**Background**

First-time pilots and families want a camera drone that goes into a school bag and is ready to fly in seconds. Rigid toy drones break in the bag, and hobby drones cost too much. We want a folding camera quadcopter, sold as a toy, at 100,000 a year.

We are a consumer-products maker with machining, moulding, sheet-metal, printing and assembly departments and our own toolroom. Regular suppliers cover castings, springs, rubber, motors, batteries, electronics and fasteners.

**Goals**

- Send 720p forward video to a phone, and record it on a microSD card (15 x 11 x 1 mm) that the user can change.
- Hold its place and height by itself indoors.
- Hover for 12 minutes on one charge, drawing 20 W at 3.7 V.
- On a full battery, lift at least 1.4 times its own weight.
- Open and fold by hand. The arms stay put in both positions, and the propellers stay on.
- Change the battery without tools. It must not go in upside down.
- Let the pilot see it at dusk.

**Constraints**

- Ready to fly, with battery: 170 g.
- Folded, with propellers: no more than 180 x 130 x 60 mm.
- Survive a knock of 10 N, up or down, on the end of any open arm.
- Used dry, indoors and in light wind.
- Toy safety to EN 71-1 and EN 62115. A blocked propeller must stop its motor before anything overheats.
- Factory cost, with battery and without hand controller: USD 16.

# The design

**Power sets the rotor, and the rotor sets the fold**

I start with 20 W. At 170 g each rotor lifts 0.42 N. The ideal power for a given thrust falls as the rotor grows, so I want the largest rotor that folds into 180 x 130 x 60 mm. A 174 mm rotor needs 4.5 W in all for four. If the blades waste half, and motor, gears and leads waste half again, that is 18 W at the battery. Boards, cameras and lamps take (0.3 + 0.07 + 0.1) x 3.7 = 1.7 W more.

Can such rotors fold? With all four arms at one level, a front and a rear arm share one side of the body. At the full 180 mm length the arms could be about 66 mm long and the rotors about 103 mm across, and the same sum gives 30 W for the rotors. Laying the arms side by side adds a 23 mm arm on each flank, and about 160 mm of width fails the 130 mm limit. So I stack them. The front arms hang under their hinges and fold back; the rear arms stand on theirs and fold forward above them.

The hinges are 126 mm apart along the body and 80 mm across. A 102 mm arm puts its pod 24 mm from the other hinge, and two 23 mm drums then pass with about 1 mm between them. Opened by 126 degrees, the rotors stand in a square of about 245 mm. The blade tips reach 87 mm from the rotor axis and clear their own hinge drum by about 3 mm. Each blade swings on its own pivot, so centrifugal force opens it and it stows along the arm.

**A motor lying down**

Two drives are stacked, so height counts twice. An upright 20 mm motor would take the place of the 12.5 mm I have under each hub. That adds at least 15 mm to a stack that already reaches 51 mm, and breaks the 60 mm limit. The motor therefore lies in the arm and drives a crown gear.

Cost settles the motor type. Brushless motors need a three-phase driver each; a brushed coreless 8.5 x 20 mm motor needs one transistor. In hover, at the 198 g that I end up with, a rotor takes about 2.8 W at 3,800 rpm, or 7 N mm. Through 54:9 teeth, 6 to 1, the drive gives 8 N mm continuously and 11 at peak. Thrust follows torque, so the reserve is 11/7, about 1.6.

One carrier of glass-filled nylon holds the motor and both bronze bushes, so one tool sets the mesh. It also keeps the hot can off the ABS: in hover about 2.8 W per arm turns to heat, and more at full throttle. There is 0.85 mm of air over the can, vents above it and an open window below. The bushes are only 3.7 mm apart, centre to centre, with the rotor well above them. That comes of a shallow pod, and wear there will show as wobble: the bushes' load must be worked out for the final rotor, and their life tested, before release.

**Hinges that carry wires**

A 10 N knock on a pod puts 10 x 102 = 1,020 N mm on the hinge. The arm turns on a 13 mm hollow post, and its rim runs on a wider land. If the knock comes sideways, two pairs of stop lugs share it, with 1,020 / (2 x 8.3) = 61 N on each.

An acetal ring, screwed to the post, keeps the arm on. Two spring bows in it click into the arm's web at both ends of the swing. They hold about 100 N mm, or 1 N at the pod. The rotor's reaction is 11 N mm, so the arm stays open in flight. A separate steel spring and ball would do the same with more pieces in each of four hinges.

Motor and lamp leads pass through the post on its axis, so the swing only twists them. The hole is 10.2 x 4.6 mm and takes the 9.7 x 4.2 mm plug whole, which saves soldering after assembly.

The body's two shells meet at a seam through the front and rear hinge drums. Spigots and a screw in each drum make them bend together, and a rib runs from each drum through its neck to a gusset on the belly's floor, between two bulkheads.

**Battery, boards and sight**

A 1.3 Ah cell holds 4.8 Wh. Its case slides in at the tail under a tray. The lower edges are cut off by 2.2 mm, matching the door, so an upside-down pack is refused. A moulded tongue latches it. Full throttle draws 12.4 A; the cell gives 15 x 1.3 = 19.5 A and the pack contacts 15 A. The arm plugs are rated at 3 A, which is exactly the motor's peak, so they have no margin. A hot contact can start a fire, so the controller must cap the motor's current below that, and the thrust target must be reached under the cap.

The flight board sits above the tray on four silicone mounts. Its barometer, under open-cell foam, holds height, and a flow camera looks down through the belly to hold position. The Wi-Fi board lies low behind the nose, with the card slot in the side. The nose camera looks 10 degrees down. The three signal plugs have two, four and five ways, so no two can change places. Each arm has a lamp on top. A shunt in each motor's circuit lets the controller stop all four motors when one is blocked.

**A hundred thousand of each shell**

At this volume every rigid plastic piece is injection moulded. Shells are ABS, for gloss and for screws that cut their own thread. Blades and skids are PP, which bends where ABS would crack. Gears and detents are acetal, the pinions nylon. Shell walls are 0.85 to 1.2 mm, up to 2.3 in the hinge necks. The arms are symmetrical, so left and right share a tool; only the blades need two hands. Most pieces draw straight; slides form the frame's raked nose, the belly's card slot, the motor carrier's bore and the propeller hub's cross hole.

**Putting it together**

Drives, lamps and propellers are built first. The rear arms are completed and set on the frame's posts. Button, flow camera, Wi-Fi board, tray and flight board go into the belly, then the front arms go on its posts and are filled there. The front arms' leads are laid in the open necks and plugged in, the frame closes the body, and the rear arms' plugs go in. Camera, top cover, hinge caps and pack follow. For service, the cover comes off with four screws from below, and each arm opens from its underside.

**What holds and what misses**

- Mass, 170 g: missed. I estimate about 198 g with leads. The walls are already thin, so the saving must come from fewer or smaller pieces. I know no cheap way to 28 g, and guards, longer arms, body and cell add to it, up to about 230 g: will the buyer take a heavier drone?
- Power, 20 W: missed. At 198 g the first sum gives about 23 W for the rotors, and 24.7 W with the electronics. Arms 18 mm longer, on hinges 18 mm farther apart, fold into 179 mm and carry 210 mm rotors: 23 x 174 / 210 + 1.7 = 20.8 W at 198 g, but about 22.2 W with 7 g more in the arms and some 3 g in a longer body, and about 25.6 W at 230 g, with guards and a longer cell. Hinges and gears must then be worked out anew, and the buyer asked about the watts still over.
- Hover, 12 minutes: missed. 4.8 Wh less a tenth in reserve, at 24.7 W, is about 10.5 minutes. With 210 mm rotors, 12 minutes allow 21.6 W or about 204 g, which is less than the 208 g before any guards. The longer body must therefore take a cell 10 mm longer: 1.3 x 62 / 52 = 1.55 Ah allows 25.8 W or about 230 g, and leaves about 17 g for all four guards.
- Thrust, 1.4 times the weight: 1.6 by calculation, before guards and current cap; to be tested. With 210 mm rotors and these gears it would be missed: they need 210/174 times the torque, which leaves 1.3. Gears of about 8 to 1 give 1.5 at 230 g and 3 A, but whether they fit the pod must still be checked.
- Folded size: met with the guards unclipped, at 161 x 115 x 52 mm over pack grip and blades. The longer arms make it 179 mm long, only 1 mm inside the limit, which must be checked once they are drawn.
- Knock of 10 N: to be tested. Arms of 120 mm raise the load on the hinge to 1,200 N mm. The necks and the sharp outside corners where the arm meets its ring are the places to watch. Those corners must be rounded, and the pull of an up or down knock on the two 1.4 mm screws in each post has still to be worked out.
- Folding by hand, propellers on: met, since about 1 N at the pod frees an arm and the blades fold on their own pins. The holding torque is to be tested.
- Battery without tools, refused upside down: met. A thumb frees the latch, and an upturned pack's corners foul the door's by about 0.7 mm, or over 0.5 mm after play. The latch force is to be tested.
- Card change: met, through the side slot, 12 x 1.8 mm for a card of 11 x 1 mm, with the front left arm swung out.
- Video, position and height hold, sight at dusk: to be tested.
- Dry use: met; the motor vents are open and nothing is sealed. Light wind: to be tested.
- Toy safety: to be tested, above all the can's temperature after a long hover and the blocked-rotor cut-out. Bare blade tips pass at 35 m/s in hover, and at 45 m/s at the full 4,900 rpm, and can cut a child: each rotor needs a guard that clips on by hand and comes off for the bag. Its mass has to be worked out, and the instructions must forbid flying without it.
- Cost: not costed, so USD 16 isn't shown; every piece, guards and longer cell included, must be priced before release. Brushed motors, shared arm tools, moulded springs and latches, and two sizes of tapping screw serve it.

None of this is in the model that follows yet, and all five steps hold up its release:

1. Resize rotors, arms, hinges, gears, body and cell, round the arms' corners, and work out the loads on bushes and post screws.
2. Draw the guards and weigh them.
3. Set the current cap.
4. Ask the buyer about mass and power.
5. Test the bushes' life, and price every piece.

design.py (build123d, millimetres) builds the pieces and their assembly, and ends with product, the parts list, where each made piece names the folder of its shop programs. Its other words: bodies: what moves as one, the first standing still; joins: how the copies of a body hold; joints: a tree, each at 0 in the pose drawn; after: joints that move first; holds_by: the pair that keeps a setting, or hand, or load; stops: copies that meet at the end of a range; couples: gears, screws, belts and cables; followers: pushed along until they touch; cables: drawn only; order: each copy with the way it comes from, and how far; show: about six seconds of the product at work; comes_out: pulls right out; bends: pressed aside as the other moves; limbs: a latch, tab or flap that bends as part of its piece; yearly: how many are made in a year; spec: the ratings, loads, sizes and flows of such a product; drives: what moves each axis; balances: it walks, flies, swims or balances. Part 1 of 3:

FILE: design.py
"""Folding camera quadcopter, stowed. The nose points to -x, so the drone's left side is -y."""

import functools
import math
from bisect import bisect
from itertools import accumulate

from build123d import *


# ---------------------------------------------------------------- skeleton
HINGE_X, HINGE_Y = 63, 40
DRUM_D = 23
ARM_L = 102  # hinge axis to rotor axis
SWING = 126  # opened so far, the rotors stand in a square
SEAM_Z = 25  # between frame and belly
FRONT_Z, REAR_Z = 7.2, 28  # undersides of the arms' rings
FRONT_RISE, REAR_RISE = -2, 2  # of the pod over the ring
WALL, THIN = 1.2, 1.0  # walls that carry the hinges; ribs and seats
COVER_T, SKIN, SKID_WALL = 0.95, 0.9, 0.85  # of the top cover; of belly and pack; of the skids, in PP
CORNER_R, ROOT_R = 0.5, 0.4  # inside corners between walls, and the roots of ribs and bosses
DRAFT = 0.7
RING_DRAFT = 1
GAP = 0.2  # between mouldings that pass each other
PLAY = 0.1  # between mouldings that seat in each other
END_PLAY = 0.15  # of what turns
GLUE = 0.05  # gap for adhesive

# Screw holes: pilot, clearance, counterbore, boss.
SMALL_PILOT, SMALL_CLEAR, SMALL_BORE, SMALL_BOSS = 1.1, 1.6, 3.0, 3.2  # tapping screw 1.4
LARGE_PILOT, LARGE_CLEAR, LARGE_BORE, LARGE_BOSS = 1.6, 2.3, 4.2, 4.4  # tapping screw 2
SMALL_SCREW_L, LARGE_SCREW_L = 5, 7

# ---------------------------------------------------------------- body
# Outlines in plan are superellipses: half width, then (length, fullness along, fullness across) for nose and tail.
COVER_PLAN = (25.6, (78.2, 6.4, 2.5), (71.5, 5, 2.2))
SHOULDER_PLAN = (26.3, (78.7, 6.9, 2.5), (76.3, 6, 2.2))
SEAM_PLAN = (26.6, (75.8, 8, 2.6), (77, 6.2, 2.2))
BAND_PLAN = (25.6, (73.8, 8, 2.6), (76, 6.2, 2.2))  # the belly's band, carried on down to BAND_Z
BAND_Z, BAND_H = 15, 1.8
TUB_ROWS = [(2, 19.6, 57, 57.5), (3, 21.6, 59.2, 60.5), (6, 23.3, 61.5, 65), (12, 24.4, 64.6, 70.2), (18, 24.9, 68.4, 73.4), (25.5, 25.15, 73.6, 75.5)]  # z, half width, nose, tail
ROOF_SPAN = (78, 26)  # the falls below are reached at this length and half width
CROWN_Z, CROWN_FALL = 52.4, (10.3, 17.6)  # toward nose and tail
EAVE_Z, EAVE_FALL, EAVE_TUCK = 40.6, (8.4, 8.2), (9.7, 3.4)
SHOULDER_DROP, TAIL_DROP = 1.7, 1.2  # height of the chamfered band under the cover, and its growth at the tail
LEDGE = 0.7  # of the frame's rim, under the cover
COVER_ROUND = [(-0.1, 1.5), (0, 0.9), (0.25, 0.45), (0.8, 0.1), (1.6, -0.15)]  # its edge: inset and depth under the roof
SLIT_X, SLIT_L, SLIT_W, SLIT_DEPTH = -65.3, 21.5, 1.3, 0.3  # light slit on the cover's centre line
LENS_X, LENS_Z, LENS_TILT = -76.5, 28.7, 10
BEZEL_D, BEZEL_DISH, BEZEL_L, BEZEL_CONE, BARREL_D, GLASS_D = 16.8, 0.8, 4.2, 18, 10.4, 5.6
CHIN = [(0, 18.6), (4, 19.4), (7.3, 21.6), (10, 24.2), (13, SEAM_Z)]  # y, z of the seam under the lens
NECK = [(63.3, 20), (63.3, 36), (55, 36), (47, 29.5), (47, 20)]  # joins a drum to the body
FRONT_NECK_Z, REAR_NECK_Z, NECK_FLOOR_Z = 28, 27.3, 18
STRAKES = [(62.3, 32.3), (57, 32), (52.5, 31), (47.8, 31)]  # x from the middle and top of the ribs on each front neck
STRAKE_T = 1.5
FRONT_DRUM_TOP, REAR_DRUM_FOOT = 31.3, 14
TIE_X, TIE_Y, TIE_Z, EAR_D, EAR_TOP = 40, 20.2, 33.5, 6, 36.6  # four screws draw belly, frame and cover together
LUG_SCREW_R, REAR_LUG_SCREW_Z = 5.6, 19.8  # a screw joins the halves of each drum, beside the leads on the open arm's line
CRADLE_X, CRADLE_TOP, CAMERA_BODY = (-71.6, -68), 33, (9.2, 4)  # a sill and two cheeks keep the nose camera's square body level
FLOOR_Z = TUB_ROWS[0][0]
FEET = (52.5, 11, 5)  # x, y, diameter
SIDE_RIB_X = (-5.5, 13)
BULKHEAD_X = (47.6, 62.7)  # from the middle: they carry the necks' walls across the belly, and the pack slides on the sills of the rear pair
FRONT_OPENINGS = [(14, 8), (13, 17)]  # in the front pair: half width and sill
TUBE_WALL, TUBE_TIE = 0.9, 25  # the tube round each cover screw joins the side wall fully, by flanks at this angle
NECK_WALL, SPINE_T = 1.8, 1.5  # a rib runs on from the open arm's line through drum and neck
GUSSET_Y = (19, 24.5)  # from the side wall it goes on as a gusset, square to it and down to the floor
SPIGOT_D, SPIGOT_H = 20.3, 1.2  # under each drum of the frame, so that the two shells bend as one
BELLY_VENT_X, BELLY_VENT_L = (-52.6, 42.6), 7  # two fields of slots

# ---------------------------------------------------------------- hinge, inside
# Depths are measured into the arm's ring from the face that runs on the body; angles from the middle of the swing.
RING_H = 10.6
RING_BORE = DRUM_D - 2 * WALL
POST_D, WEB_BORE, WEB, LAND_R = 13, 13.2, (2, 3.5), (10.3, 11)  # the arm's web turns on a hollow post, and its rim on a greased land
POST_TOP = WEB[1] + PLAY
PLUG_WAY, PLUG_WAY_CORNER = (10.2, 4.6), 0.8  # through post and detent ring: the arm's plug passes it whole, and the leads twist on the axis
LEAD_WINDOW = (11.2, 8.4)  # from the rear arm's beam into its ring: width and height
STOP_ARC = (180 - SWING) / 2  # two lugs on the post meet two in the ring; a knock of 10 N on the pod puts 61 N, or 11 MPa, on each
PIVOT_SCREWS, DOWELS, DOWEL_D = [(0, -4.35), (0, 4.35)], [(-2.9, -4), (2.9, 4)], 1.4  # the dowels take the detent ring only with its noses toward the web
DETENT_D, DETENT_HUB_D, DETENT_T = 18.6, 13.8, 1.6
BOW_W, BOW_T, BOW_ARC = 1.4, 1, 136  # of the detent's two springs
NOSE_W, NOSE_RAMP, NOSE_BITE, NOSE_PRELOAD = 0.4, 50, 0.55, 0.15  # the noses are drawn free, and press on both flanks of their notches
CAP_H, CAP_CHAMFER, CAP_GROOVE_R, CAP_DISH = 1.7, 1.0, 9.65, 0.45
CAP_SEAT_D, CAP_SPIGOT, CAP_DRAFT = 20.7, 1.9, 1.5
CATCH_H, CATCH_Z, CATCH_W = 0.4, 0.75, 4.6  # two catches in the seat snap over a barb round the cap's spigot; a blade prises it off

# ---------------------------------------------------------------- arm
ARM_H, ARM_END_W, ARM_WAIST_W = 10.1, 10.9, 8.8  # height; half widths
RAMP = (12, 66)  # the arm climbs or falls between these
POD_H, POD_BORE = 11, 20.8
FINS, FIN_CREST, FIN_Z, FIN_HUB_D, FIN_PEAK = 16, 0.6, 7.4, 6.8, 11.9
FIN_T = 1.05  # the fins swell under their crests so that they fill
VENT_X, VENT_PITCH, VENT_L, VENT_W, VENT_ROW = 84, 5.3, 2.9, 1.1, 3.1
LAMP_X, LAMP_L, LAMP_W, LAMP_SEAT_Z, LAMP_BOARD_Z = 45.5, 18, 1.8, 8.7, 5.6
LAMP_BOARD, LAMP_CORNER, LAMP_PEG_X, LAMP_PEG_D, LAMP_WIRE_X = (26, 7, 0.8), 1, 7.5, 1.5, -11.2
COVER_SAG, LIP_H, LIP_T = 0.8, 1.2, 1.0  # the arm's cover stands proud under the motor
ARM_SCREW_X, EAR_X, EAR_Y, EAR_Z = (22, 62), 87, 7.3, 2.3  # two more screws hold the motor carrier by its ears
LEAD_D, GRIP_X, GRIP_Z, GRIP_W = 0.8, 15.5, (3.3, 7.2), 1.4  # a fork squeezes the four leads, two by two, at these heights front and rear
MOTOR_WINDOW_W, GUARD_W, GUARD_DROP = 7.2, 1.2, 1.4  # the cover is open under the motor, and a bar keeps fingers off the can
OUTLET_X, OUTLET_L, OUTLET_W, OUTLET_ROWS = 80, 20, 2, (-4.8, -1.6, 1.6, 4.8)  # the air that cools the motor leaves through the skid
HEAD_ROOM = 1.4  # depth of a counterbore for a small screw
SKID_X, SKID_W, SKID_CORNER, SKID_EDGE, SKID_TILT, SKID_SCREW_X = (8, 98), 21, 7, 3, 1, (29, 54)  # a skid under each front arm

# ---------------------------------------------------------------- rotor drive, heights over the pod's underside
MOTOR_D, MOTOR_L, MOTOR_SHAFT_D, MOTOR_SHAFT_L, MOTOR_NOSE_D = 8.5, 20, 1.0, 5, 3
MOTOR_X, MOTOR_Z = -11.7, 4  # its front face, from the rotor axis; 0.85 of air lies between can and roof
MODULE, PINION_TEETH, GEAR_TEETH, SHIFT, PRESSURE_ANGLE, BACKLASH = 0.3, 9, 54, 0.3, 20, 0.1
TOOTH_H = 2.4 * MODULE
PINION_X, PINION_L, PINION_BORE, MOTOR_KNURL_D = -10.2, 4.2, 1.0, 1.06  # the pinion is pressed on until the shaft meets the floor of its bore
PINION_D = MODULE * (PINION_TEETH + 2 + 2 * SHIFT)
RATIO = GEAR_TEETH / PINION_TEETH
TEETH_R, GEAR_WEB, GEAR_HUB_D, GEAR_HUB_Z = (7.8, 8.9), 0.9, 4, (0.6, 3)  # the gear is pressed up to the journal's shoulder
MESH_Z = MOTOR_Z - PLAY  # the gear's teeth suit a pinion at this height, since in flight lift raises the gear by its end play
GEAR_TIP_Z = MESH_Z - MODULE * (PINION_TEETH / 2 + SHIFT - 1)
GEAR_ROOT_Z = GEAR_TIP_Z - TOOTH_H
BUSH_BORE, BUSH_D, BUSH_L, BUSH_Z = 2, 4, 2, (GEAR_HUB_Z[1] + PLAY, 6.8)  # the shaft's head runs on the upper bush; lift can raise it by the play under the lower one
SHAFT_D, SHAFT_Z, GEAR_BORE, KNURL_D = 1.97, (GEAR_HUB_Z[0], 17.4), 1.5, 1.58
HEAD_D, FLATS, FLATS_L, CROSS_HOLE_D = 2.8, 2.1, 3.6, 1.5  # the shaft's head, which carries the hub
CARRIER_D, CARRIER_Z, CARRIER_WALL, SLEEVE_L = 20.3, (MOTOR_Z, 7.3), 0.8, 9
MOTOR_PRESS, BUSH_PRESS = 0.07, 0.04  # on the diameter, in closed sleeves of glass-filled nylon

# ---------------------------------------------------------------- propeller, heights over the pod's underside
PIVOT_R, BAR_Z, BAR_END_D, BAR_MID_D = 6.2, (12.5, 14.1), 6.4, 7.6
COLUMN_D, COLUMN_TOP, HUB_SCREW_Z = 4.8, 18.4, 15.7
HUB_SEAT_X, HUB_BOSS_X = -2, 4.4  # the cross screw passes through the shaft; its head seats on a flat, and the boss opposite balances it
PIN_D, EYE_BORE, EYE_D, EYE_H = 3.1, 3.3, 5.6, 2.4
EYE_Z = BAR_Z[1] + PLAY / 2
ROTOR_CAP_D, ROTOR_CAP_Z = 22.6, 19.7
PROP_SCREW_Z = 13.2
TUCK = 5  # the inner blade is stowed under the outer one by this angle
CAMBER = 0.045
BLADE_EDGE = 0.7  # blunt enough to fill
BLADE_ROWS = [  # span from the pivot, leading and trailing edge across, their heights, thickness
    (0, 2.1, -2.1, 1.2, 1.2, 1.8), (5, 2.2, -2.2, 1.5, 0.9, 1.8), (9, 3.6, -3.6, 2.1, 0.2, 1.6), (13, 5.9, -6.7, 2.8, -1, 1.4),
    (17, 7.5, -10.3, 3.2, -2, 1.3), (21, 7.7, -11.1, 3.2, -2.1, 1.3), (48, 6, -8.3, 3.1, -0.7, 1.1), (78, 3.9, -4.9, 2.9, 0.9, 0.95), (81, 3.1, -4.2, 2.8, 1, 0.9)]

# ---------------------------------------------------------------- pack, tray and boards
PACK_X, PACK_CORNER_X, PACK_W, PACK_Z = (-9.2, 82), 77.5, 33, (12.5, 18.6, 24.8)  # its end stands out of the tail, to be gripped
PACK_KEY = 2.2  # the pack's lower edges and the door's lower corners are cut off, so that it can't enter upside down
KEY_RIB_X, KEY_RIB_Y = (25, 31), (15.3, 16.4)  # two ribs repeat that key under the tray's deck, where no force can spring it
PACK_NOSE = (2, 1.5)  # chamfers that lead it in: at the sides, and above and below
PACK_GRIP_X, PACK_GRIP_H = (72.6, 74.4, 76.2), 0.6  # ribs on its sides
CELL, CELL_X = (52, 30, 9), 24.5
LATCH_X, LATCH_W, LATCH_T, LATCH_SLOT, BARB_X, BARB_H, LATCH_LIFT = (54, 79), 10, 1.8, 1, 67, 1.1, 5.8  # about 4 N at the pad free the barb
LATCH_PAD = [(74, 1.8), (76.2, 2.4), (78.4, 3.6)]  # x and height of the ribs under the thumb; the last one draws the pack out
LATCH_STOP = (76, 2.4)  # x of the rib that keeps a thumb from overbending the latch, and the room under it
RAIL_Y, RAIL_X = 11.5, (-8, 2)  # two short rails carry the pack's nose
CONTACT, CONTACT_PITCH, CONTACT_LEAD_IN = (6, 10, 5), 5, 0.6  # housings of the pack's socket and plug
SOCKET_FLANGE = (SKIN + PLAY, 1.2, 13)  # trapped between the pack's wall and four ribs: distance from its face, thickness, width
PLUG_EAR_X, PLUG_EAR_Y, PLUG_EAR_W = -3.2, 7.2, 4  # two screws hold the plug by its ears, between the tray's bulkhead and a rib
TRAY_RAMP = (11, 3.5, 20)  # leads the pack's nose under the deck: length, rise, width
TRAY_GUIDE_X, TRAY_ARCH_Z = (-7.5, 0, 4), 22  # tapered pads centre the nose before the blades meet the socket
TRAY_X, TRAY_FOOT_Z, TRAY_SCREW_X, TRAY_SCREW_Y = (-33, 35), 13, (-1, 27), 20.2
DECK_Z = SEAM_Z + 1.1
MOUNT_X, MOUNT_Y, MOUNT_POST_D, MOUNT_NECK_D, MOUNT_D, MOUNT_FOOT, MOUNT_HEAD = 28.5, 13.5, 3, 4.4, 6.2, 3.6, 1.4
BOARD, BOARD_CORNER = (66, 36, 0.8), 3
BOARD_Z = DECK_Z + MOUNT_FOOT
BOARD_TOP = BOARD_Z + BOARD[2]
MOUNT_TOP = BOARD_TOP + MOUNT_HEAD
ARM_SOCKET_X, ARM_SOCKET_Y, ARM_PITCH = 17.5, 14, 2  # four ways, on the JST PH footprint
SIGNAL_PITCH = 1.25  # Molex PicoBlade
WIRE_PITCH = 3.6  # of two leads that are soldered in
VOLTS = 3.7
BAROMETER, FOAM, FOAM_CORNER = (-4.6, -6), (8, 8, 2), 1
GASKET_T, GASKET_WINDOW = 1.5, (4.4, 5)
WIFI_SOCKET, FLOW_SOCKET, SWITCH_SOCKET = (-29.5, -4.5), (-29.5, 4.5), (-24.5, 0)
WIFI_WAYS, FLOW_WAYS, SWITCH_WAYS = 4, 5, 2  # each plug has a width of its own; the flow camera's, for 3 V, enters no socket that carries the cell's voltage
SUPPLY_PAD = (-19.5, 2.4)  # plus on the left, minus on the right
ANTENNA_PAD, WIFI_ANTENNA_PAD, ANTENNA_L, ANTENNA_D = (31, 0), (-11, -10), 31, 0.8  # a quarter wave at 2.4 GHz
WIFI, WIFI_X, WIFI_Y, WIFI_Z, WIFI_HOLES = (26, 40, 1), -22, -2.3, 7.4, ((-10, 16), (10, -2))  # off centre, so that a nail reaches the card
CARD_SLOT = (12, 1.8, WIFI_Z + 1.9)  # microSD, 11 x 1: width, height, middle
NAIL_NOTCH = (7, 3)  # a nail pushes the card in to seat it, and again to have it thrown out
FLOW_X, FLOW_LENS_D, FLOW_BODY, FLOW_Z, FLOW_BOARD = 1, 5, 8, 5.2, (14, 12, 0.8)  # two ribs square its board to the flight board
GUARD_RING = (9, 11.6, 1)  # round the power button, which lies 0.5 under its crest: bore, diameter, height
BUTTON_X, BUTTON_D, BUTTON_FLANGE, BUTTON_PLAY, SWITCH_H, SWITCH_TRAVEL = 26, 7, 1.1, 0.3, 4.3, 0.25
SWITCH_BOARD, SWITCH_CORNER, SWITCH_HOLE_X, SWITCH_WIRE = (24, 15, 1), 1.5, 8.5, (-6.5, 5.3)
SWITCH_BOARD_Z = FLOOR_Z + SKIN + BUTTON_FLANGE + BUTTON_PLAY + SWITCH_H

# Name, end (-1 nose), side (-1 left), and the sense in which the arm opens and its rotor turns, seen from above.
CORNERS = [("front left", -1, -1, -1), ("front right", -1, 1, 1), ("rear left", 1, -1, 1), ("rear right", 1, 1, -1)]


# ================================================================ features
DOWN = Rot(X=180)  # upside down


def slope(degrees):
    return math.tan(math.radians(degrees))


def polar(r, degrees):
    return r * math.cos(math.radians(degrees)), r * math.sin(math.radians(degrees))


def mirrored(x, y):
    return [(i * x, j * y) for i in (-1, 1) for j in (-1, 1)]


def turned(*profile):
    """A solid of revolution about Z through (radius, z) corners; a third number rounds that corner."""
    section = Face(Wire.make_polygon([(r, 0, z) for r, z, *_ in profile]))
    for r, z, radius in (corner for corner in profile if len(corner) == 3):
        section = section.fillet_2d(radius, [section.vertices().sort_by_distance((r, 0, z))[0]])
    return Solid.revolve(section, 360, Axis.Z)


def pin(d, z0, z1, draft=0.0, at=(0, 0)):
    """A boss or hole that is d across at z0, and narrows toward z1 by its draft."""
    end = d / 2 - abs(z1 - z0) * slope(draft)
    base = Plane((*at, z0), x_dir=(1, 0, 0), z_dir=(0, 0, math.copysign(1, z1 - z0)))
    return Solid.make_cone(d / 2, end, abs(z1 - z0), base) if draft else Solid.make_cylinder(d / 2, abs(z1 - z0), base)


def inset_polygon(points, by):
    """The corners of a convex polygon, with each side moved inward."""
    corners, out = [Vector(*p) for p in points], []
    sense = math.copysign(1, sum(a.cross(b).Z for a, b in zip(corners, corners[1:] + corners[:1])))
    for k, p in enumerate(corners):
        a, b = (Vector(0, 0, sense).cross(v.normalized()) for v in (p - corners[k - 1], corners[(k + 1) % len(corners)] - p))
        out.append(p + (a + b) * (by / (1 + a.dot(b))))
    return [(p.X, p.Y) for p in out]


def prism(points, z0, z1, draft=DRAFT):
    """A pad or pocket with that outline at z0, which narrows toward z1 by its draft."""
    far = inset_polygon(points, abs(z1 - z0) * slope(draft))
    return Solid.make_loft([Wire.make_polygon([(*p, z) for p in ring]) for ring, z in ((points, z0), (far, z1))], True)


def block(x0, x1, y0, y1, z0, z1, draft=0.0):
    return prism([(x0, y0), (x1, y0), (x1, y1), (x0, y1)], z0, z1, draft)


def slab(profile, y0, y1):
    """An (x, z) outline drawn across from y0 to y1."""
    return Solid.extrude(Face(Wire.make_polygon([(x, y0, z) for x, z in profile])), (0, y1 - y0, 0))


def slot(length, width, z0, z1, at=(0, 0), angle=0):
    with BuildSketch(Plane.XY.offset(z0)) as outline:
        with Locations(at):
            SlotOverall(length, width, rotation=angle)
    return Solid.extrude(outline.sketch.face(), (0, 0, z1 - z0))


def tapered(plan, height, draft):
    """Raised or sunk from that outline."""
    return Solid.extrude_taper(plan if plan.normal_at().Z * height > 0 else -plan, (0, 0, height), draft)


def bar(profile, x0, x1):
    """A (y, z) outline drawn along from x0 to x1."""
    return Solid.extrude(Face(Wire.make_polygon([(x0, y, z) for y, z in profile])), (x1 - x0, 0, 0))


def sector(r0, r1, z0, z1, arc):
    """Part of a ring, to both sides of +X."""
    return Rot(Z=-arc / 2) * Solid.revolve(Face(Wire.make_polygon([(r0, 0, z0), (r1, 0, z0), (r1, 0, z1), (r0, 0, z1)])), arc, Axis.Z)


def oblong(size, corner, z0, z1, draft=0.0):
    """A rounded rectangle of that size at z0, which narrows toward z1 by its draft."""
    rims = []
    for z, less in ((z0, 0), (z1, abs(z1 - z0) * slope(draft))):
        with BuildSketch(Plane.XY.offset(z)) as rim:
            RectangleRounded(size[0] - 2 * less, size[1] - 2 * less, corner - less)
        rims.append(rim.sketch.face().outer_wire())
    return Solid.make_loft(rims, True)


def one(*solids):
    return solids[0].fuse(*solids[1:])


def creases(solid, hollow):
    """The edges at which its faces meet in a sharp corner: the hollow ones, or those that stand out."""
    first, found = {}, []
    for face in solid.faces():
        for edge in face.edges():
            if edge in first:
                a, b = (side.normal_at(edge @ 0.5) for side in (first[edge], face))
                if a.get_angle(b) > 20 and (a.cross(b).dot(edge % 0.5) > 0) == hollow:
                    found.append(edge)
            first[edge] = face
    return found


def rounded(solid, radius, where=lambda edge: True, hollow=False):
    """With its corners rounded. Those that stand out on a pocket become the inside radii of the piece that it is cut from."""
    return solid.fillet(radius, [edge for edge in creases(solid, hollow) if where(edge)])


def coved(solid, radius, where=lambda edge: True):
    return rounded(solid, radius, where, hollow=True)


def upright(edge):
    return abs((edge % 0.5).Z) > 0.9


def under(z):
    return lambda edge: (edge @ 0.5).Z < z


def level_at(z):
    return lambda edge: abs((edge @ 0.5).Z - z) < 0.01


def pocket(plan, top, floor):
    """Sunk or raised from that outline at the height top, with rounded corners and a rounded floor."""
    plan = plan.fillet_2d(CORNER_R + 0.2, plan.vertices())
    return rounded(tapered(Pos(Z=top) * plan, floor - top, RING_DRAFT), ROOT_R, level_at(floor))


def cup_bore(d, z0, z1, draft, at=(0, 0)):
    """A round pocket that is d across at z0, with a rounded floor at z1."""
    return Pos(*at) * turned((0, z0), (d / 2, z0), (d / 2 - abs(z1 - z0) * slope(draft), z1, CORNER_R), (0, z1))


def smooth(rows, x):
    """The row at x, on curves that pass through the rows and never overshoot them."""
    rates = [[(v - u) / (b[0] - a[0]) for u, v in zip(a, b)] for a, b in zip(rows, rows[1:])]
    slopes = [rates[0], *([2 * p * q / (p + q) if p * q > 0 else 0 for p, q in zip(a, b)] for a, b in zip(rates, rates[1:])), rates[-1]]
    k = min(max(bisect([r[0] for r in rows], x) - 1, 0), len(rows) - 2)
    h = rows[k + 1][0] - rows[k][0]
    t = (x - rows[k][0]) / h
    return [(1 + 2 * t) * (1 - t) ** 2 * a + t * (1 - t) ** 2 * h * p + t * t * (3 - 2 * t) * b + t * t * (t - 1) * h * q
            for a, b, p, q in zip(rows[k], rows[k + 1], slopes[k], slopes[k + 1])]


def curve(points):
    return Edge.make_spline([Vector(*p) for p in points], parameters=list(range(len(points))))


def closed_by_lines(edge, *corners):
    """A section: the edge, then straight lines through the corners and back to its start."""
    points = [edge @ 1, *(Vector(*c) for c in corners), edge @ 0]
    return Wire([edge, *(Edge.make_line(a, b) for a, b in zip(points, points[1:]))])


# ================================================================ the body's skin
@functools.cache
def outline(plan, inset=0.0, count=11):
    """Points round a plan, anticlockwise from the tail."""
    half, nose, tail = plan
    ends = []
    for length, along, across in (tail, nose):
        fine = [((length - inset) * abs(math.cos(t)) ** (2 / along), (half - inset) * math.sin(t) ** (2 / across)) for t in (k * math.pi / 800 for k in range(400))]
        fine.append((0, half - inset))
        run = [0, *accumulate(math.hypot(b[0] - a[0], 2 * (b[1] - a[1])) for a, b in zip(fine, fine[1:]))]
        spots = [(bisect(run, s := run[-1] * k / count) - 1, s) for k in range(count)]
        ends.append([tuple(u + (v - u) * (s - run[i]) / (run[i + 1] - run[i]) for u, v in zip(fine[i], fine[i + 1])) for i, s in spots])
    side = [*ends[0], (0, half - inset), *((-x, y) for x, y in ends[1][::-1])]
    return side + [(x, -y) for x, y in side[-2:0:-1]]


def ring(points):
    return Wire([Edge.make_spline([Vector(*p) for p in points], periodic=True, parameters=list(range(len(points) + 1)))])


def quarters(points):
    """A ring as four curves, which meet smoothly at nose, tail and sides."""
    n = len(points)
    at = lambda k: points[k % n]
    rate = lambda k: ((at(k + 1) - at(k - 1)) * 8 - at(k + 2) + at(k - 2)) / 12
    spans = [range(q * n // 4, (q + 1) * n // 4 + 1) for q in range(4)]
    return [Edge.make_spline([at(k) for k in span], [rate(span[0]), rate(span[-1])], parameters=list(span), scale=False) for span in spans]


def level(plan, z, inset=0.0):
    return [Vector(x, y, z) for x, y in outline(plan, inset)]


def hull(rings, ruled=True):
    return Solid.make_loft([Wire(quarters(points)) for points in rings], ruled)


def roof(x, y, depth=0.0):
    """Height of the cover's skin, or of a face that lies depth under it."""
    if depth:
        return roof(x, y) - depth * math.hypot(1, roof(x + 0.5, y) - roof(x - 0.5, y), roof(x, y + 0.5) - roof(x, y - 0.5))
    u, v, end = (x / ROOF_SPAN[0]) ** 2, (y / ROOF_SPAN[1]) ** 2, x > 0
    crown, eave = CROWN_Z - CROWN_FALL[end] * u, EAVE_Z - EAVE_FALL[end] * u - EAVE_TUCK[end] * u ** 3
    return crown + (eave - crown) * v


@functools.cache
def dome(depth=0.0):
    """All that lies under the roof."""
    half = ROOF_SPAN[1] + 2
    return Solid.make_loft([closed_by_lines(curve([(x, half * k / 4, roof(x, half * k / 4, depth)) for k in range(-4, 5)]), (x, half, 0), (x, -half, 0))
                            for x in range(-81, 82, 9)])


def rim(inset=0.0):
    """The top of the frame's wall, just under the cover's edge."""
    return [Vector(x, y, roof(x, y, THIN + PLAY)) for x, y in outline(COVER_PLAN, inset)]


def frame_side(inset=0.0):
    """Foot and shoulder of the frame's wall, which is raked under the nose; the foot lies below the seam."""
    half, (length, along, across), tail = SHOULDER_PLAN
    plan = half, (length, along + (COVER_PLAN[1][1] - along) * inset / WALL, across), tail  # inside, the nose follows the rim, so that it draws
    shoulder = [Vector(x, y, top.Z - SHOULDER_DROP - inset / 4 - (TAIL_DROP + inset / 3) * max(x / ROOF_SPAN[0], 0) ** 4) for (x, y), top in zip(outline(plan, inset), rim())]
    foot = [p + (p - q) * ((SEAM_Z - CHIN[0][1] + 1) / (q.Z - SEAM_Z)) for p, q in zip(level(SEAM_PLAN, SEAM_Z, inset), shoulder)]
    return foot, shoulder


@functools.cache
def under_seam(drop=0.0, reach=150):
    """All that lies under the seam, or under a face that runs lower by drop."""
    grown = [(y + drop * 0.45 * (0 < y), z - drop * (0.7 + 0.3 * y / CHIN[-1][0])) for y, z in CHIN]
    across, top = [(-y, z) for y, z in grown[:0:-1]] + grown, SEAM_Z - drop
    dip = Edge.make_spline([Vector(-reach, y, z) for y, z in across], [Vector(0, 1, -0.06), Vector(0, 1, 0.06)], parameters=[y for y, _ in across], scale=False)
    chin = Solid.extrude(Face(closed_by_lines(dip, (-reach, across[-1][0], top + 1), (-reach, across[0][0], top + 1))), (reach - HINGE_X, 0, 0))
    return block(-reach + 1, reach, -reach, reach, -reach, top).cut(chin)


@functools.cache
def band(inset=0.0):
    """The belly's band, solid; it runs on above the seam."""
    seam, low = level(SEAM_PLAN, SEAM_Z, inset), level(BAND_PLAN, BAND_Z, inset)
    return hull([low, [p + (p - q) * (0.1 + inset / 10) for p, q in zip(seam, low)]]).cut(under_seam(BAND_H - inset))


@functools.cache
def tub(inset=0.0):
    """The belly's tub, solid; it runs on above the seam."""
    rings = []
    for k in range(9):
        z, half, nose, tail = smooth(TUB_ROWS, FLOOR_Z + (TUB_ROWS[-1][0] - FLOOR_Z) * (k / 8) ** 1.7)
        lean = math.radians(70) * (1 - k / 8) ** 2
        rings.append(level((half, (nose, *SEAM_PLAN[1][1:]), (tail, *SEAM_PLAN[2][1:])), z + inset * (math.sin(lean) if k else 1), inset * math.cos(lean)))
    return hull(rings, ruled=False)


@functools.cache
def belly_form(inset=0.0):
    return band(inset).fuse(tub(inset))


def hinge_at(end, side):
    return end * HINGE_X, side * HINGE_Y


def hinge_place(end, side):
    """On the face of the arm's ring that runs on the body: +Z into the ring, +X along the arm at the middle of its swing."""
    middle = Rot(Z=(0 if end < 0 else 180) - end * side * SWING / 2)
    return Pos(*hinge_at(end, side), FRONT_Z + RING_H) * middle * Rot(X=180) if end < 0 else Pos(*hinge_at(end, side), REAR_Z) * middle


def lug_screw_at(end, side):
    x, y = polar(LUG_SCREW_R, 180 - SWING)
    return end * (HINGE_X + x), side * (HINGE_Y + y)


def neck(end, side, inset=0.0, inner=None):
    return inset_polygon([(end * x, side * (inner if inner and y == NECK[0][1] else y)) for x, y in NECK], inset)


CORE_TOP = SEAM_Z + 1.5  # the belly's pockets run on to here, above its rim
GUSSET_X = HINGE_X - (HINGE_Y - GUSSET_Y[1]) / slope(180 - SWING)


def spine_place(end, side):
    """On a hinge's axis, with +X along the open arm."""
    x, y = polar(1, 180 - SWING)
    return Pos(*hinge_at(end, side)) * Rot(Z=math.degrees(math.atan2(side * y, end * x)))


def rib_notches(end, side):
    """In the frame's spigot: for the spine in the belly's drum, and at the front for a cross rib, which steadies the post."""
    notch = lambda t: block(-DRUM_D / 2, DRUM_D / 2, -t / 2 - GAP - CORNER_R, t / 2 + GAP + CORNER_R, SEAM_Z, FLOOR_Z, -0.55)
    return [spine_place(end, side) * notch(SPINE_T), *([Pos(*hinge_at(end, side)) * notch(SKIN)] if end < 0 else [])]


def pilot(head, way, at):
    """The blind hole of a large screw whose head bears at that height."""
    return pin(LARGE_PILOT + 0.08, head, head + way * (LARGE_SCREW_L + 0.7), DRAFT, at)


def post():
    """A hinge post with its stop lugs and dowels, and the land on which the arm's rim runs."""
    r, root = POST_D / 2, -GAP - 0.5
    stem = turned((0, root), (r + 1, root), (r + 1, -GAP), (r + 0.03, -GAP, CORNER_R), (r, POST_TOP - 0.3), (r - 0.3, POST_TOP), (0, POST_TOP))
    lugs = [Rot(Z=angle) * sector(r - 0.5, RING_BORE / 2 - 0.3, root, WEB[0] - GAP, STOP_ARC) for angle in (90, 270)]
    dowels = [Pos(*at, POST_TOP) * turned((0, -0.5), (DOWEL_D / 2, -0.5), (DOWEL_D / 2, 0.9), (DOWEL_D / 2 - 0.3, 1.2), (0, 1.2)) for at in DOWELS]
    return [one(stem, *lugs, *dowels), turned((LAND_R[0], root), (LAND_R[1], root), (LAND_R[1], 0), (LAND_R[0], 0))]


def plug_way(grow=0.0, depth=8):
    """The hole through a post, which widens into the body."""
    return oblong([size + 2 * grow for size in PLUG_WAY], PLUG_WAY_CORNER + grow, POST_TOP, -depth, -0.55)


def post_holes():
    return [plug_way(), *(pin(SMALL_PILOT, POST_TOP, POST_TOP + DETENT_T - SMALL_SCREW_L - 0.6, at=at) for at in PIVOT_SCREWS)]


def lead_notch():
    """Opens the collar round a front post's hole toward the neck."""
    sill, top = (FRONT_Z + RING_H - z for z in (NECK_FLOOR_Z + WALL + CORNER_R + 0.4, CORE_TOP))
    return block(-POST_D / 2 - 0.5, -PLUG_WAY[0] / 4, -PLUG_WAY[1] / 2 + 0.3, PLUG_WAY[1] / 2 - 0.3, sill, top, -DRAFT)


def catches(floor):
    """The two catches in a cap's seat, under its rim at z = 0, and the windows in its floor through which their undersides are moulded."""
    wall, tip = CAP_SEAT_D / 2, CAP_SEAT_D / 2 - CATCH_H
    catch = turned((wall + 0.3, 0), (wall, 0), (tip, 0.15 - CATCH_Z), (tip, -CATCH_Z), (wall + 0.3, -CATCH_Z)) & block(0, DRUM_D, -CATCH_W / 2, CATCH_W / 2, -2, 1)
    blade = block(wall - 1.6, DRUM_D, -CATCH_W / 2 - 0.1, CATCH_W / 2 + 0.1, -CATCH_Z, floor, -3)
    window = blade & turned((0, -CATCH_Z), (wall, -CATCH_Z), (wall + 0.1, floor), (0, floor))
    return [[Rot(Z=angle) * solid for angle in (0, 180)] for solid in (catch, window)]


LENS_PLACE = Pos(LENS_X, 0, LENS_Z) * Rot(Y=-90 - LENS_TILT)  # +Z looks forward and a little down
REAR_DRUM_TOP = REAR_Z - GAP


def cover_edge():
    """The face that trims the cover and rounds its edge over into the roof."""
    return Shell.make_loft([ring([(x, y, roof(x, y, depth)) for x, y in outline(COVER_PLAN, inset)]) for inset, depth in COVER_ROUND]).face()


def make_top_cover():
    ties = mirrored(TIE_X, TIE_Y)
    with BuildPart() as cover:
        add(dome().cut(dome(COVER_T)))
        add(split(cover.part, cover_edge(), Keep.BOTH, Mode.PRIVATE).solids().sort_by(SortBy.VOLUME)[-1], mode=Mode.REPLACE)
        for at in ties:
            add(pin(LARGE_BOSS, TIE_Z + WALL, CROWN_Z, -DRAFT, at) & dome(THIN / 2))
        with Locations(*ties):
            add(pin(LARGE_PILOT, TIE_Z, TIE_Z + LARGE_SCREW_L - 0.3), mode=Mode.SUBTRACT)
        add(slot(SLIT_L, SLIT_W, SEAM_Z, CROWN_Z, (SLIT_X, 0)).cut(dome(SLIT_DEPTH)), mode=Mode.SUBTRACT)
    return cover.part


def lens_seat(grow=0.0):
    """The cone in which the bezel sits."""
    r = BEZEL_D / 2 + grow
    return turned((0, 2), (r + 2 * slope(BEZEL_CONE), 2), (r - 3 * slope(BEZEL_CONE), -3), (0, -3))


def make_frame():
    (foot, shoulder), (inner_foot, knee) = frame_side(), frame_side(WALL)
    lip = [p - Vector(0, 0, WALL + 0.3) for p in rim(LEDGE)]
    above = [k + (p - k) * (WALL / (WALL + (p - k).length)) for k, p in zip(knee, lip)]  # inside, a curve takes the place of the corner under the shoulder
    below = [k + (p - k).normalized() * (a - k).length for k, p, a in zip(knee, inner_foot, above)]
    bend = Shell.make_loft([Wire(quarters(points)) for points in (above, [(a + 2 * k + b) / 4 for a, k, b in zip(above, knee, below)], below)])
    rings = [quarters(points) for points in (below, inner_foot, foot, shoulder, rim(), rim(LEDGE), lip, above)]
    inside = hull([*frame_side(WALL / 2), rim(LEDGE / 2), level(COVER_PLAN, CROWN_Z, LEDGE / 2)])
    left_neck = Face(Wire.make_polygon(neck(-1, -1, WALL, ROOF_SPAN[1] - 0.5))).cut(Face(Wire.make_circle(DRUM_D / 2 - 0.2, Plane((*hinge_at(-1, -1), 0))))).face()
    core = pocket(left_neck, SEAM_Z - 1, FRONT_NECK_Z - WALL)
    with BuildPart() as frame:
        faces = [Face.make_surface_from_curves(*pair) for a, b in zip(rings, rings[1:]) for pair in zip(a, b)]
        add(Solid(Shell([*faces, *bend.faces()])).fix())
        for _, end, side, _ in CORNERS:
            at, top = hinge_at(end, side), FRONT_NECK_Z if end < 0 else REAR_NECK_Z
            lug = one(prism(neck(end, side), SEAM_Z - 1, top), pin(DRUM_D + 0.15, SEAM_Z - 1, FRONT_DRUM_TOP if end < 0 else REAR_DRUM_TOP, RING_DRAFT, at))
            if end < 0:
                for x, z in STRAKES:
                    root, toe = ROOF_SPAN[1] - 3, NECK[3][1] - 1.1
                    side_view = Wire.make_polygon([(-x - STRAKE_T, side * y, h) for y, h in ((root, top - 0.5), (toe, top - 0.5), (toe, top + 0.4), (ROOF_SPAN[1], z - 0.8), (root, z + 0.5))])
                    lug = lug.fuse(Solid.extrude(Face(side_view), (2 * STRAKE_T, 0, 0)) & block(-x - STRAKE_T / 2, -x + STRAKE_T / 2, -HINGE_Y, HINGE_Y, top - 1, z + 1, 1))
                lug = lug.cut(cup_bore(CAP_SEAT_D, FRONT_DRUM_TOP, SEAM_Z + WALL, CAP_DRAFT, at), core if side < 0 else core.mirror(Plane.XZ), pin(LARGE_CLEAR, 0, CROWN_Z, at=lug_screw_at(end, side)))
            else:
                lug = lug.cut(pin(SPIGOT_D - 1, SEAM_Z - 1, REAR_DRUM_TOP - WALL, at=at))  # this neck is too shallow to be cored
            add(lug.cut(inside))
        add(under_seam(), mode=Mode.SUBTRACT)
        fillet([edge for edge in creases(frame.part, hollow=True) if level_at(REAR_NECK_Z)(edge) and edge.center().X > 0], ROOT_R)  # where the rear necks meet wall and drum
        for _, end, side, _ in CORNERS:
            r, low, ceiling = SPIGOT_D / 2, SEAM_Z - SPIGOT_H, SEAM_Z if end < 0 else REAR_DRUM_TOP - WALL
            spigot = turned((r - 1.1, low), (r - 0.3, low), (r, low + 0.3), (r, SEAM_Z), (r + 0.6, SEAM_Z), (r + 0.6, ceiling + 0.5), (r - 2, ceiling + 0.5), (r - 2, ceiling), (r - 1.15, ceiling, ROOT_R))
            add((Pos(*hinge_at(end, side)) * spigot).cut(*rib_notches(end, side)))
        for _, end, side, _ in CORNERS[:2]:
            rim_place = Pos(*hinge_at(end, side), FRONT_DRUM_TOP)
            catch, windows = catches(SEAM_Z - SPIGOT_H - FRONT_DRUM_TOP)
            add([rim_place * solid for solid in catch])
            add([rim_place * solid for solid in windows], mode=Mode.SUBTRACT)
        for _, end, side, _ in CORNERS[2:]:
            place, at = hinge_place(end, side), lug_screw_at(end, side)
            add([*(place * solid for solid in post()), pin(LARGE_BOSS + 0.2, REAR_DRUM_TOP - 0.5, REAR_LUG_SCREW_Z + WALL, DRAFT, at)])
            add([pilot(REAR_LUG_SCREW_Z, 1, at), *(place * hole for hole in post_holes())], mode=Mode.SUBTRACT)
        for x, y in mirrored(TIE_X, TIE_Y):  # ears for the cover's screws
            way = math.copysign(1, y)
            ear = one(pin(EAR_D, TIE_Z, TIE_Z + WALL, at=(x, y)), block(x - EAR_D / 2, x + EAR_D / 2, y, y + 5.2 * way, TIE_Z, TIE_Z + WALL),
                      block(x - EAR_D / 2, x + EAR_D / 2, y + 3.3 * way, y + 4.9 * way, TIE_Z + WALL, EAR_TOP))
            add(ear.cut(pin(LARGE_CLEAR, SEAM_Z, CROWN_Z, at=(x, y))))
        add(LENS_PLACE * lens_seat(GLUE), mode=Mode.SUBTRACT)
    return frame.part


def belly_lugs(inset=0.0):
    """The lower halves of the necks and drums, solid."""
    lugs = []
    for _, end, side, _ in CORNERS:
        foot = NECK_FLOOR_Z if end < 0 else REAR_DRUM_FOOT
        lug = one(prism(neck(end, side, inset, NECK[0][1] - 4), SEAM_Z + 0.4 + inset, NECK_FLOOR_Z + 0.3 + inset), pin(DRUM_D - 2 * inset + 0.04, CORE_TOP + inset, foot + inset, DRAFT, hinge_at(end, side)))
        lugs.append(lug if inset else coved(lug, CORNER_R, lambda edge: under(SEAM_Z)(edge) and upright(edge) == (end < 0)))
    return lugs


def lug_pockets(end, side):
    """The rooms between the ribs of a drum and its neck. The leads take the neck's wider one, which opens into drum and tub."""
    at, r, neck_floor = hinge_at(end, side), DRUM_D / 2, NECK_FLOOR_Z + 0.3 + WALL
    with BuildSketch() as spine:
        with BuildLine():
            Polyline((spine_place(end, side) * Pos(r, 0)).position, (end * GUSSET_X, side * GUSSET_Y[1]), (end * GUSSET_X, 0))
            offset(amount=SPINE_T / 2, kind=Kind.INTERSECTION)
        make_face()
    with BuildSketch() as drum:
        with Locations(at):
            Circle(RING_BORE / 2)
            if end < 0:  # a cross rib, and a collar round the plug's way
                Rectangle(DRUM_D, SKIN, mode=Mode.SUBTRACT)
                Rectangle(*(size + 2 * THIN for size in PLUG_WAY), rotation=side * SWING / 2, mode=Mode.SUBTRACT)
        if end > 0:  # a collar round the frame's boss
            with Locations(lug_screw_at(end, side)):
                Circle(LARGE_BOSS / 2 + GAP + SKIN, mode=Mode.SUBTRACT)
        add(spine.sketch, mode=Mode.SUBTRACT)
    nook, way = Face(Wire.make_polygon(neck(end, side, NECK_WALL, NECK[0][1] - 5))).cut(spine.sketch).faces().sort_by(SortBy.AREA)[-2:]
    nook = nook.cut(Face(Wire.make_circle(r - 0.2, Plane((*at, 0))))).face()
    drum_floor = NECK_FLOOR_Z + WALL if end < 0 else REAR_DRUM_FOOT + SKIN
    return [*(pocket(plan, CORE_TOP, drum_floor) for plan in drum.faces()), *(pocket(plan, CORE_TOP, neck_floor) for plan in (nook, way))]


def pack_door(start=BULKHEAD_X[0] - 2):
    """Through the tail and both rear bulkheads. Its lower corners are the key that refuses a pack upside down."""
    w, floor, top = PACK_W / 2 + GAP, PACK_Z[0] - PLAY, SEAM_Z + 2
    half = [(w - PACK_KEY, floor), (w, floor + PACK_KEY), (w + (top - floor - PACK_KEY) * slope(3), top)]
    return bar([*half, *((-y, z) for y, z in half[::-1])], start, 150)


def card_slot():
    (w, h, z), inner = CARD_SLOT, WIFI_Y - WIFI[1] / 2 - 0.2
    notch = Pos(WIFI_X, inner, z + PLAY) * Rot(X=90) * slot(*NAIL_NOTCH, 0, 150 + inner)
    return block(WIFI_X - w / 2, WIFI_X + w / 2, -150, inner, z - h / 2, z + h / 2).fuse(notch)


def camera_cradle():
    half = CAMERA_BODY[0] / 2
    cradle = block(*CRADLE_X, -half - 1.1, half + 1.1, CRADLE_TOP, BAND_Z, -0.55)
    over_sill = LENS_PLACE * block(-half - 0.05, DRUM_D, -DRUM_D, DRUM_D, -DRUM_D, 0)
    between = block(-150, 0, -half - 0.1, half + 0.1, CRADLE_TOP, BAND_Z - 1, 0.55)
    beside_sill = block(CRADLE_X[0] + WALL, 0, -DRUM_D, DRUM_D, CRADLE_TOP, BAND_Z - 1, 0.55)
    return cradle.cut(between & over_sill, between & beside_sill)


def tie_tube(at, grow):
    return pin(LARGE_BORE + 2 * grow, TIE_Z - THIN + grow * THIN / TUBE_WALL, -1, -0.55, at)


def screw_wells(grow=0.0):
    """The deep counterbores in the belly, or, grown, the middle of the walls round them."""
    return [*(tie_tube(at, grow) for at in mirrored(TIE_X, TIE_Y)), *(pin(LARGE_BORE + 2 * grow, REAR_LUG_SCREW_Z + grow * WALL / TUBE_WALL, -1, -0.55, lug_screw_at(1, side)) for side in (-1, 1))]


def tie_pillar(x, y):
    """Up to the seam, the tube round a cover screw is one with the side wall."""
    r, reach = LARGE_BORE / 2 + TUBE_WALL + TIE_Z * slope(0.55), SEAM_PLAN[0] - TIE_Y - WALL / 2
    a, b = polar(r, TUBE_TIE)
    c = a - (reach - b) * slope(TUBE_TIE)
    foot = closed_by_lines(Edge.make_three_point_arc((-a, b, 0), (0, -r, 0), (a, b, 0)), (c, reach, 0), (-c, reach, 0))
    pillar = tapered(Face(foot), CORE_TOP, 0.55)
    return Pos(x, y) * (pillar if y > 0 else pillar.mirror(Plane.XZ))


TRAY_SCREWS = [(x, s * TRAY_SCREW_Y) for x in TRAY_SCREW_X for s in (-1, 1)]
WIFI_SCREWS = [(WIFI_X + x, WIFI_Y + y) for x, y in WIFI_HOLES]
SWITCH_SCREWS = [(BUTTON_X + s * SWITCH_HOLE_X, 0) for s in (-1, 1)]
SIDE_RIB_Y = SEAM_PLAN[0] - WALL - PLAY - 0.1  # their tips locate the frame


def side_ribs(outer):
    return [block(x - SKIN / 2, x + SKIN / 2, s * (SIDE_RIB_Y - 2), s * outer, CORE_TOP, FLOOR_Z, -0.55) for x in SIDE_RIB_X for s in (-1, 1)]


def floor_features():
    """Bosses and ribs on the belly's flat floor."""
    rib = lambda x0, x1, y, top, t=SKIN: block(x0, x1, y - t / 2, y + t / 2, top, FLOOR_Z, -DRAFT)
    ramp_x = RAIL_X[1]
    nose_ramp = slab([(ramp_x - 4, PACK_Z[0] + 0.5), (ramp_x + 1, PACK_Z[0] - 2), (ramp_x + 1, PACK_Z[0] + 0.5)], -RAIL_Y - 1, RAIL_Y + 1)  # lifts the pack's nose onto the rails
    features = [pin(SMALL_BOSS, top, FLOOR_Z, -DRAFT, at) for top, spots in ((WIFI_Z, WIFI_SCREWS), (SWITCH_BOARD_Z, SWITCH_SCREWS)) for at in spots]
    features += [rib(WIFI_X + x - 1.5, WIFI_X + x + 1.5, y, WIFI_Z) for x, y in ((10, 16), (-10, -16), (10, -16))]
    features.append(pin(FLOW_LENS_D + 2.2, FLOW_Z, FLOOR_Z, -DRAFT, (FLOW_X, 0)))
    for s in (-1, 1):
        features += [rib(*RAIL_X, s * RAIL_Y, PACK_Z[0] - PLAY / 2).cut(nose_ramp), rib(FLOW_X - 4, FLOW_X + 4, s * (FLOW_BOARD[1] / 2 + 0.5), FLOW_Z + 3.2),
                     rib(*KEY_RIB_X, s * sum(KEY_RIB_Y) / 2, PACK_Z[0] + PACK_KEY - 0.6, KEY_RIB_Y[1] - KEY_RIB_Y[0]).cut(pack_door(0))]
    return features


def tub_bays():
    """The five rooms between the bulkheads, with a radius at the root of each wall, rib and boss."""
    (inner, outer), floor, roots = BULKHEAD_X, FLOOR_Z + SKIN, under(SEAM_Z)
    room = tub(SKIN).fillet(2, tub(SKIN).faces().sort_by(Axis.Z)[0].edges())
    bay = lambda x0, x1: room & block(min(x0, x1) + SKIN / 2, max(x0, x1) - SKIN / 2, -HINGE_Y, HINGE_Y, SEAM_Z + 1, 1, 0.55)
    bays = []
    for end in (-1, 1):
        between, beyond = (rounded(bay(end * a, end * b), CORNER_R, roots) for a, b in ((inner, outer), (outer, 90)))
        gussets = [block(end * GUSSET_X - SPINE_T / 2, end * GUSSET_X + SPINE_T / 2, s * GUSSET_Y[0], s * HINGE_Y, CORE_TOP, FLOOR_Z, -0.55) for s in (-1, 1)]
        bays += [rounded(between.cut(*(rounded(gusset, 0.6, upright) for gusset in gussets)), ROOT_R, roots), beyond]
    middle = rounded(bay(-inner, inner), CORNER_R, roots)
    middle = middle.cut(*(tie_pillar(*at) for at in mirrored(TIE_X, TIE_Y)), *side_ribs(SEAM_PLAN[0]), *(pin(SMALL_BOSS, TRAY_FOOT_Z, FLOOR_Z, -DRAFT, at) for at in TRAY_SCREWS))
    middle = rounded(middle, ROOT_R, roots).cut(*floor_features())
    return [*bays, rounded(middle, ROOT_R, level_at(floor))]


def bulkhead_opening(x, half, sill):
    return rounded(block(x - 1.2, x + 1.2, -half, half, sill, CORE_TOP, -DRAFT), 2, lambda edge: under(sill + 1)(edge) and abs((edge % 0.5).X) > 0.9)


def belly_outside():
    body = coved(belly_form(), CORNER_R, under(SEAM_Z))
    under_neck = lambda edge: level_at(NECK_FLOOR_Z + 0.3)(edge) and abs((edge @ 0.5).Y) < SEAM_PLAN[0]
    return coved(one(body, *belly_lugs()), CORNER_R, under_neck) & under_seam()

def make_belly_shell():
    floor, ties = FLOOR_Z + SKIN, mirrored(TIE_X, TIE_Y)
    with BuildPart() as belly:
        add(belly_outside())
        add(tub_bays(), mode=Mode.SUBTRACT)
        add([room for _, end, side, _ in CORNERS for room in lug_pockets(end, side)], mode=Mode.SUBTRACT)
        necks = [block(end * (BULKHEAD_X[0] - 1.5), end * (BULKHEAD_X[1] + 1.5), -HINGE_Y, HINGE_Y, BAND_Z, CROWN_Z, -DRAFT) for end in (-1, 1)]
        add([band(THIN).cut(*necks), *(bulkhead_opening(-x, *size) for x, size in zip(BULKHEAD_X, FRONT_OPENINGS))], mode=Mode.SUBTRACT)

        # What stands on the wall ends inside it.
        add([tie_tube(at, TUBE_WALL) & block(-HINGE_X, HINGE_X, -HINGE_Y, HINGE_Y, SEAM_Z - 2, CROWN_Z) for at in ties])
        add([tip & block(-HINGE_X, HINGE_X, -HINGE_Y, HINGE_Y, SEAM_Z - 1.5, CROWN_Z) for tip in side_ribs(SIDE_RIB_Y)])
        inside = [block(x - SKIN / 2, x + SKIN / 2, y, math.copysign(30, y), TRAY_FOOT_Z - 0.5, FLOOR_Z, -DRAFT) for x, y in TRAY_SCREWS]
        inside.append(block(BARB_X + GAP, BARB_X + GAP + 3, -LATCH_W / 2, LATCH_W / 2, PACK_Z[0], FLOOR_Z, -DRAFT))  # catch for the pack's barb
        add([feature & tub(SKIN / 2) for feature in inside])
        add(camera_cradle() & one(belly_form(SKIN / 2), block(CRADLE_X[0] - 0.5, -HINGE_X, -7, 7, SEAM_Z, CROWN_Z)))
        for _, end, side, _ in CORNERS[:2]:
            place, at = hinge_place(end, side), lug_screw_at(end, side)
            add([*(place * solid for solid in post()), pin(LARGE_BOSS + 0.4, SEAM_Z, NECK_FLOOR_Z + 0.5, -DRAFT, at)])
            add([pilot(SEAM_Z + WALL, -1, at), *(place * hole for hole in (*post_holes(), lead_notch()))], mode=Mode.SUBTRACT)
        bore, outer, crest = GUARD_RING[0] / 2, GUARD_RING[1] / 2, FLOOR_Z - GUARD_RING[2]
        add(Pos(BUTTON_X, 0) * turned((bore - 0.3, FLOOR_Z + 0.5), (bore + 0.3, crest), (outer - 0.4, crest), (outer + 0.2, FLOOR_Z + 0.5)))
        with Locations(*mirrored(*FEET[:2])):
            add(pin(FEET[2], FLOOR_Z + 0.5, 0, 15))

        holes = [*screw_wells(), pack_door(), card_slot()]
        holes += [pin(LARGE_CLEAR, REAR_DRUM_FOOT, CROWN_Z, at=at) for at in (*ties, lug_screw_at(1, -1), lug_screw_at(1, 1))]
        holes += [pin(LARGE_BOSS + 0.4, REAR_LUG_SCREW_Z + WALL, SEAM_Z, -DRAFT, lug_screw_at(1, s)) for s in (-1, 1)]
        holes += [pin(SMALL_PILOT, TRAY_FOOT_Z, TRAY_FOOT_Z - SMALL_SCREW_L + 0.4, at=at) for at in TRAY_SCREWS]
        holes += [pin(SMALL_PILOT, WIFI_Z, WIFI_Z - SMALL_SCREW_L + 0.5, at=at) for at in WIFI_SCREWS]
        holes += [pin(SMALL_PILOT, SWITCH_BOARD_Z, SWITCH_BOARD_Z - SMALL_SCREW_L + 0.4, at=at) for at in SWITCH_SCREWS]
        holes += [pin(FLOW_LENS_D + PLAY, 0, FLOW_Z, at=(FLOW_X, 0)), pin(BUTTON_D + 2 * GAP, 0, floor + 0.1, at=(BUTTON_X, 0))]
        holes += [slot(BELLY_VENT_L, 1.4, 0, floor + 0.5, (x, 3 * k)) for x in BELLY_VENT_X for k in range(-2, 3)]
        add(holes, mode=Mode.SUBTRACT)
    return belly.part


def make_lens_bezel():
    r, bore = BEZEL_D / 2, BARREL_D / 2 + 0.03
    back = r - WALL * slope(BEZEL_CONE)
    with BuildPart() as bezel:
        add(turned((bore, -BEZEL_DISH), (bore + 0.4, -BEZEL_DISH), (r - 0.7, 0), (r, 0), (back, -WALL), (bore + 1.1, -BEZEL_DISH - 1.1), (bore + 1, -BEZEL_L + 0.4), (bore, -BEZEL_L + 0.4)))
    return bezel.part


# ================================================================ hinge
def cap_shell(d, inner, spigot=()):
    """A disc with a chamfered rim, a ring groove and a shallow dish, standing on z = 0."""
    r, dish_r = d / 2, CAP_GROOVE_R - 0.3
    with BuildSketch(Plane.XZ) as section:
        with BuildLine():
            RadiusArc((0, CAP_H - CAP_DISH), (dish_r, CAP_H), -(dish_r ** 2 / (2 * CAP_DISH) + CAP_DISH / 2))
            Polyline((dish_r, CAP_H), (CAP_GROOVE_R - 0.12, CAP_H - 0.4), (CAP_GROOVE_R + 0.12, CAP_H - 0.4), (CAP_GROOVE_R + 0.3, CAP_H), (r - CAP_CHAMFER, CAP_H),
                     (r, CAP_H - CAP_CHAMFER - 0.2), (r, 0), *spigot, (inner, 0), (inner - 0.3, 0.5), (0, 0.15), (0, CAP_H - CAP_DISH))
        make_face()
    return Solid.revolve(section.sketch.face(), 360, Axis.Z)


def make_hinge_cap():
    neck_r, crest, inner = CAP_SEAT_D / 2 - CATCH_H - 0.05, CAP_SEAT_D / 2 - 0.06, CAP_SEAT_D / 2 - CATCH_H - THIN
    barb = -CATCH_Z - 0.05
    with BuildPart() as cap:
        add(cap_shell(DRUM_D - 0.2, inner, [(neck_r, 0), (neck_r, barb), (crest, barb), (crest, barb - 0.2), (neck_r - 0.1, -CAP_SPIGOT), (inner + 0.05, -CAP_SPIGOT)]))
    return cap.part


def wedge(tip, height, r0, r1):
    """A detent's nose or notch across the +X axis, with its tip on z = 0."""
    flank = height / slope(NOSE_RAMP)
    return bar([(-tip / 2, 0), (tip / 2, 0), (tip / 2 + flank, height), (-tip / 2 - flank, height)], r0, r1)


def make_detent_ring():
    """Screwed on the post, it keeps the arm there. The noses on its two bows click into the arm's web at each end of the swing,
    with 3.9 N and 50 MPa each, and hold about 100 N mm either way round."""
    r, nose = DETENT_D / 2, PLAY + NOSE_BITE + NOSE_PRELOAD
    with BuildPart() as detent:
        with BuildSketch():
            Circle(r)
            RectangleRounded(*PLUG_WAY, PLUG_WAY_CORNER, mode=Mode.SUBTRACT)
            with Locations(*PIVOT_SCREWS):
                Circle(SMALL_CLEAR / 2, mode=Mode.SUBTRACT)
            with Locations(*DOWELS):
                Circle((DOWEL_D + PLAY) / 2, mode=Mode.SUBTRACT)
        extrude(amount=DETENT_T)
        with BuildSketch():
            for middle in (0, 180):
                SlotArc(Edge.make_circle((r - BOW_W + DETENT_HUB_D / 2) / 2, start_angle=middle - BOW_ARC / 2, end_angle=middle + BOW_ARC / 2), r - BOW_W - DETENT_HUB_D / 2)
        extrude(amount=DETENT_T, mode=Mode.SUBTRACT)
        with PolarLocations(0, 2):
            add(sector(r - BOW_W - 0.5, r + 1, BOW_T, DETENT_T, BOW_ARC), mode=Mode.SUBTRACT)
            add(Pos(Z=-nose) * wedge(NOSE_W, nose, r - BOW_W + 0.05, r - 0.1))
    return detent.part


# ================================================================ arm
def lift(x, rise):
    return rise * min(max((x - RAMP[0]) / (RAMP[1] - RAMP[0]), 0), 1)


def ramp(rise, z=0.0, reach=150):
    """All that lies under a face that climbs with the arm."""
    return slab([(-reach, z), (RAMP[0], z), (RAMP[1], z + rise), (reach, z + rise), (reach, -reach), (-reach, -reach)], -reach, reach)


def arm_half_width(x):
    return ARM_WAIST_W + (ARM_END_W - ARM_WAIST_W) * (2 * x / ARM_L - 1) ** 2


@functools.cache
def beam(rise, inset=0.0):
    """The waisted, crowned beam between ring and pod; it runs on below the arm's edge."""
    sections = []
    for x in (ARM_L * k / 6 for k in range(7)):
        w, top = arm_half_width(x), ARM_H + lift(x, rise)
        half = [(w - 0.8 - 0.95 * inset, top - 3.2 - 0.35 * inset), (w - 2 - 0.5 * inset, top - 2.1 - 0.9 * inset), (w / 2, top - 0.7 - 1.03 * inset)]
        crown = Edge.make_spline([Vector(x, y, z) for y, z in (*((-y, z) for y, z in half), (0, top - inset), *half[::-1])], parameters=[0, 1, 3.3, 6, 8.7, 11, 12])
        side = [(w - 0.07 - inset, top - 5 - 0.2 * inset), (w + 0.07 - inset, top - 15 - inset)]
        sections.append(closed_by_lines(crown, *((x, y, z) for y, z in (*side, *((-y, z) for y, z in side[::-1])))))
    return Solid.make_loft(sections)


def lamp_place(rise):
    return Pos(LAMP_X, 0, lift(LAMP_X, rise)) * Rot(Y=-math.degrees(math.atan2(rise, RAMP[1] - RAMP[0])))


def cover_z(x, rise):
    """Underside of the arm's cover."""
    return lift(x, rise - COVER_SAG)
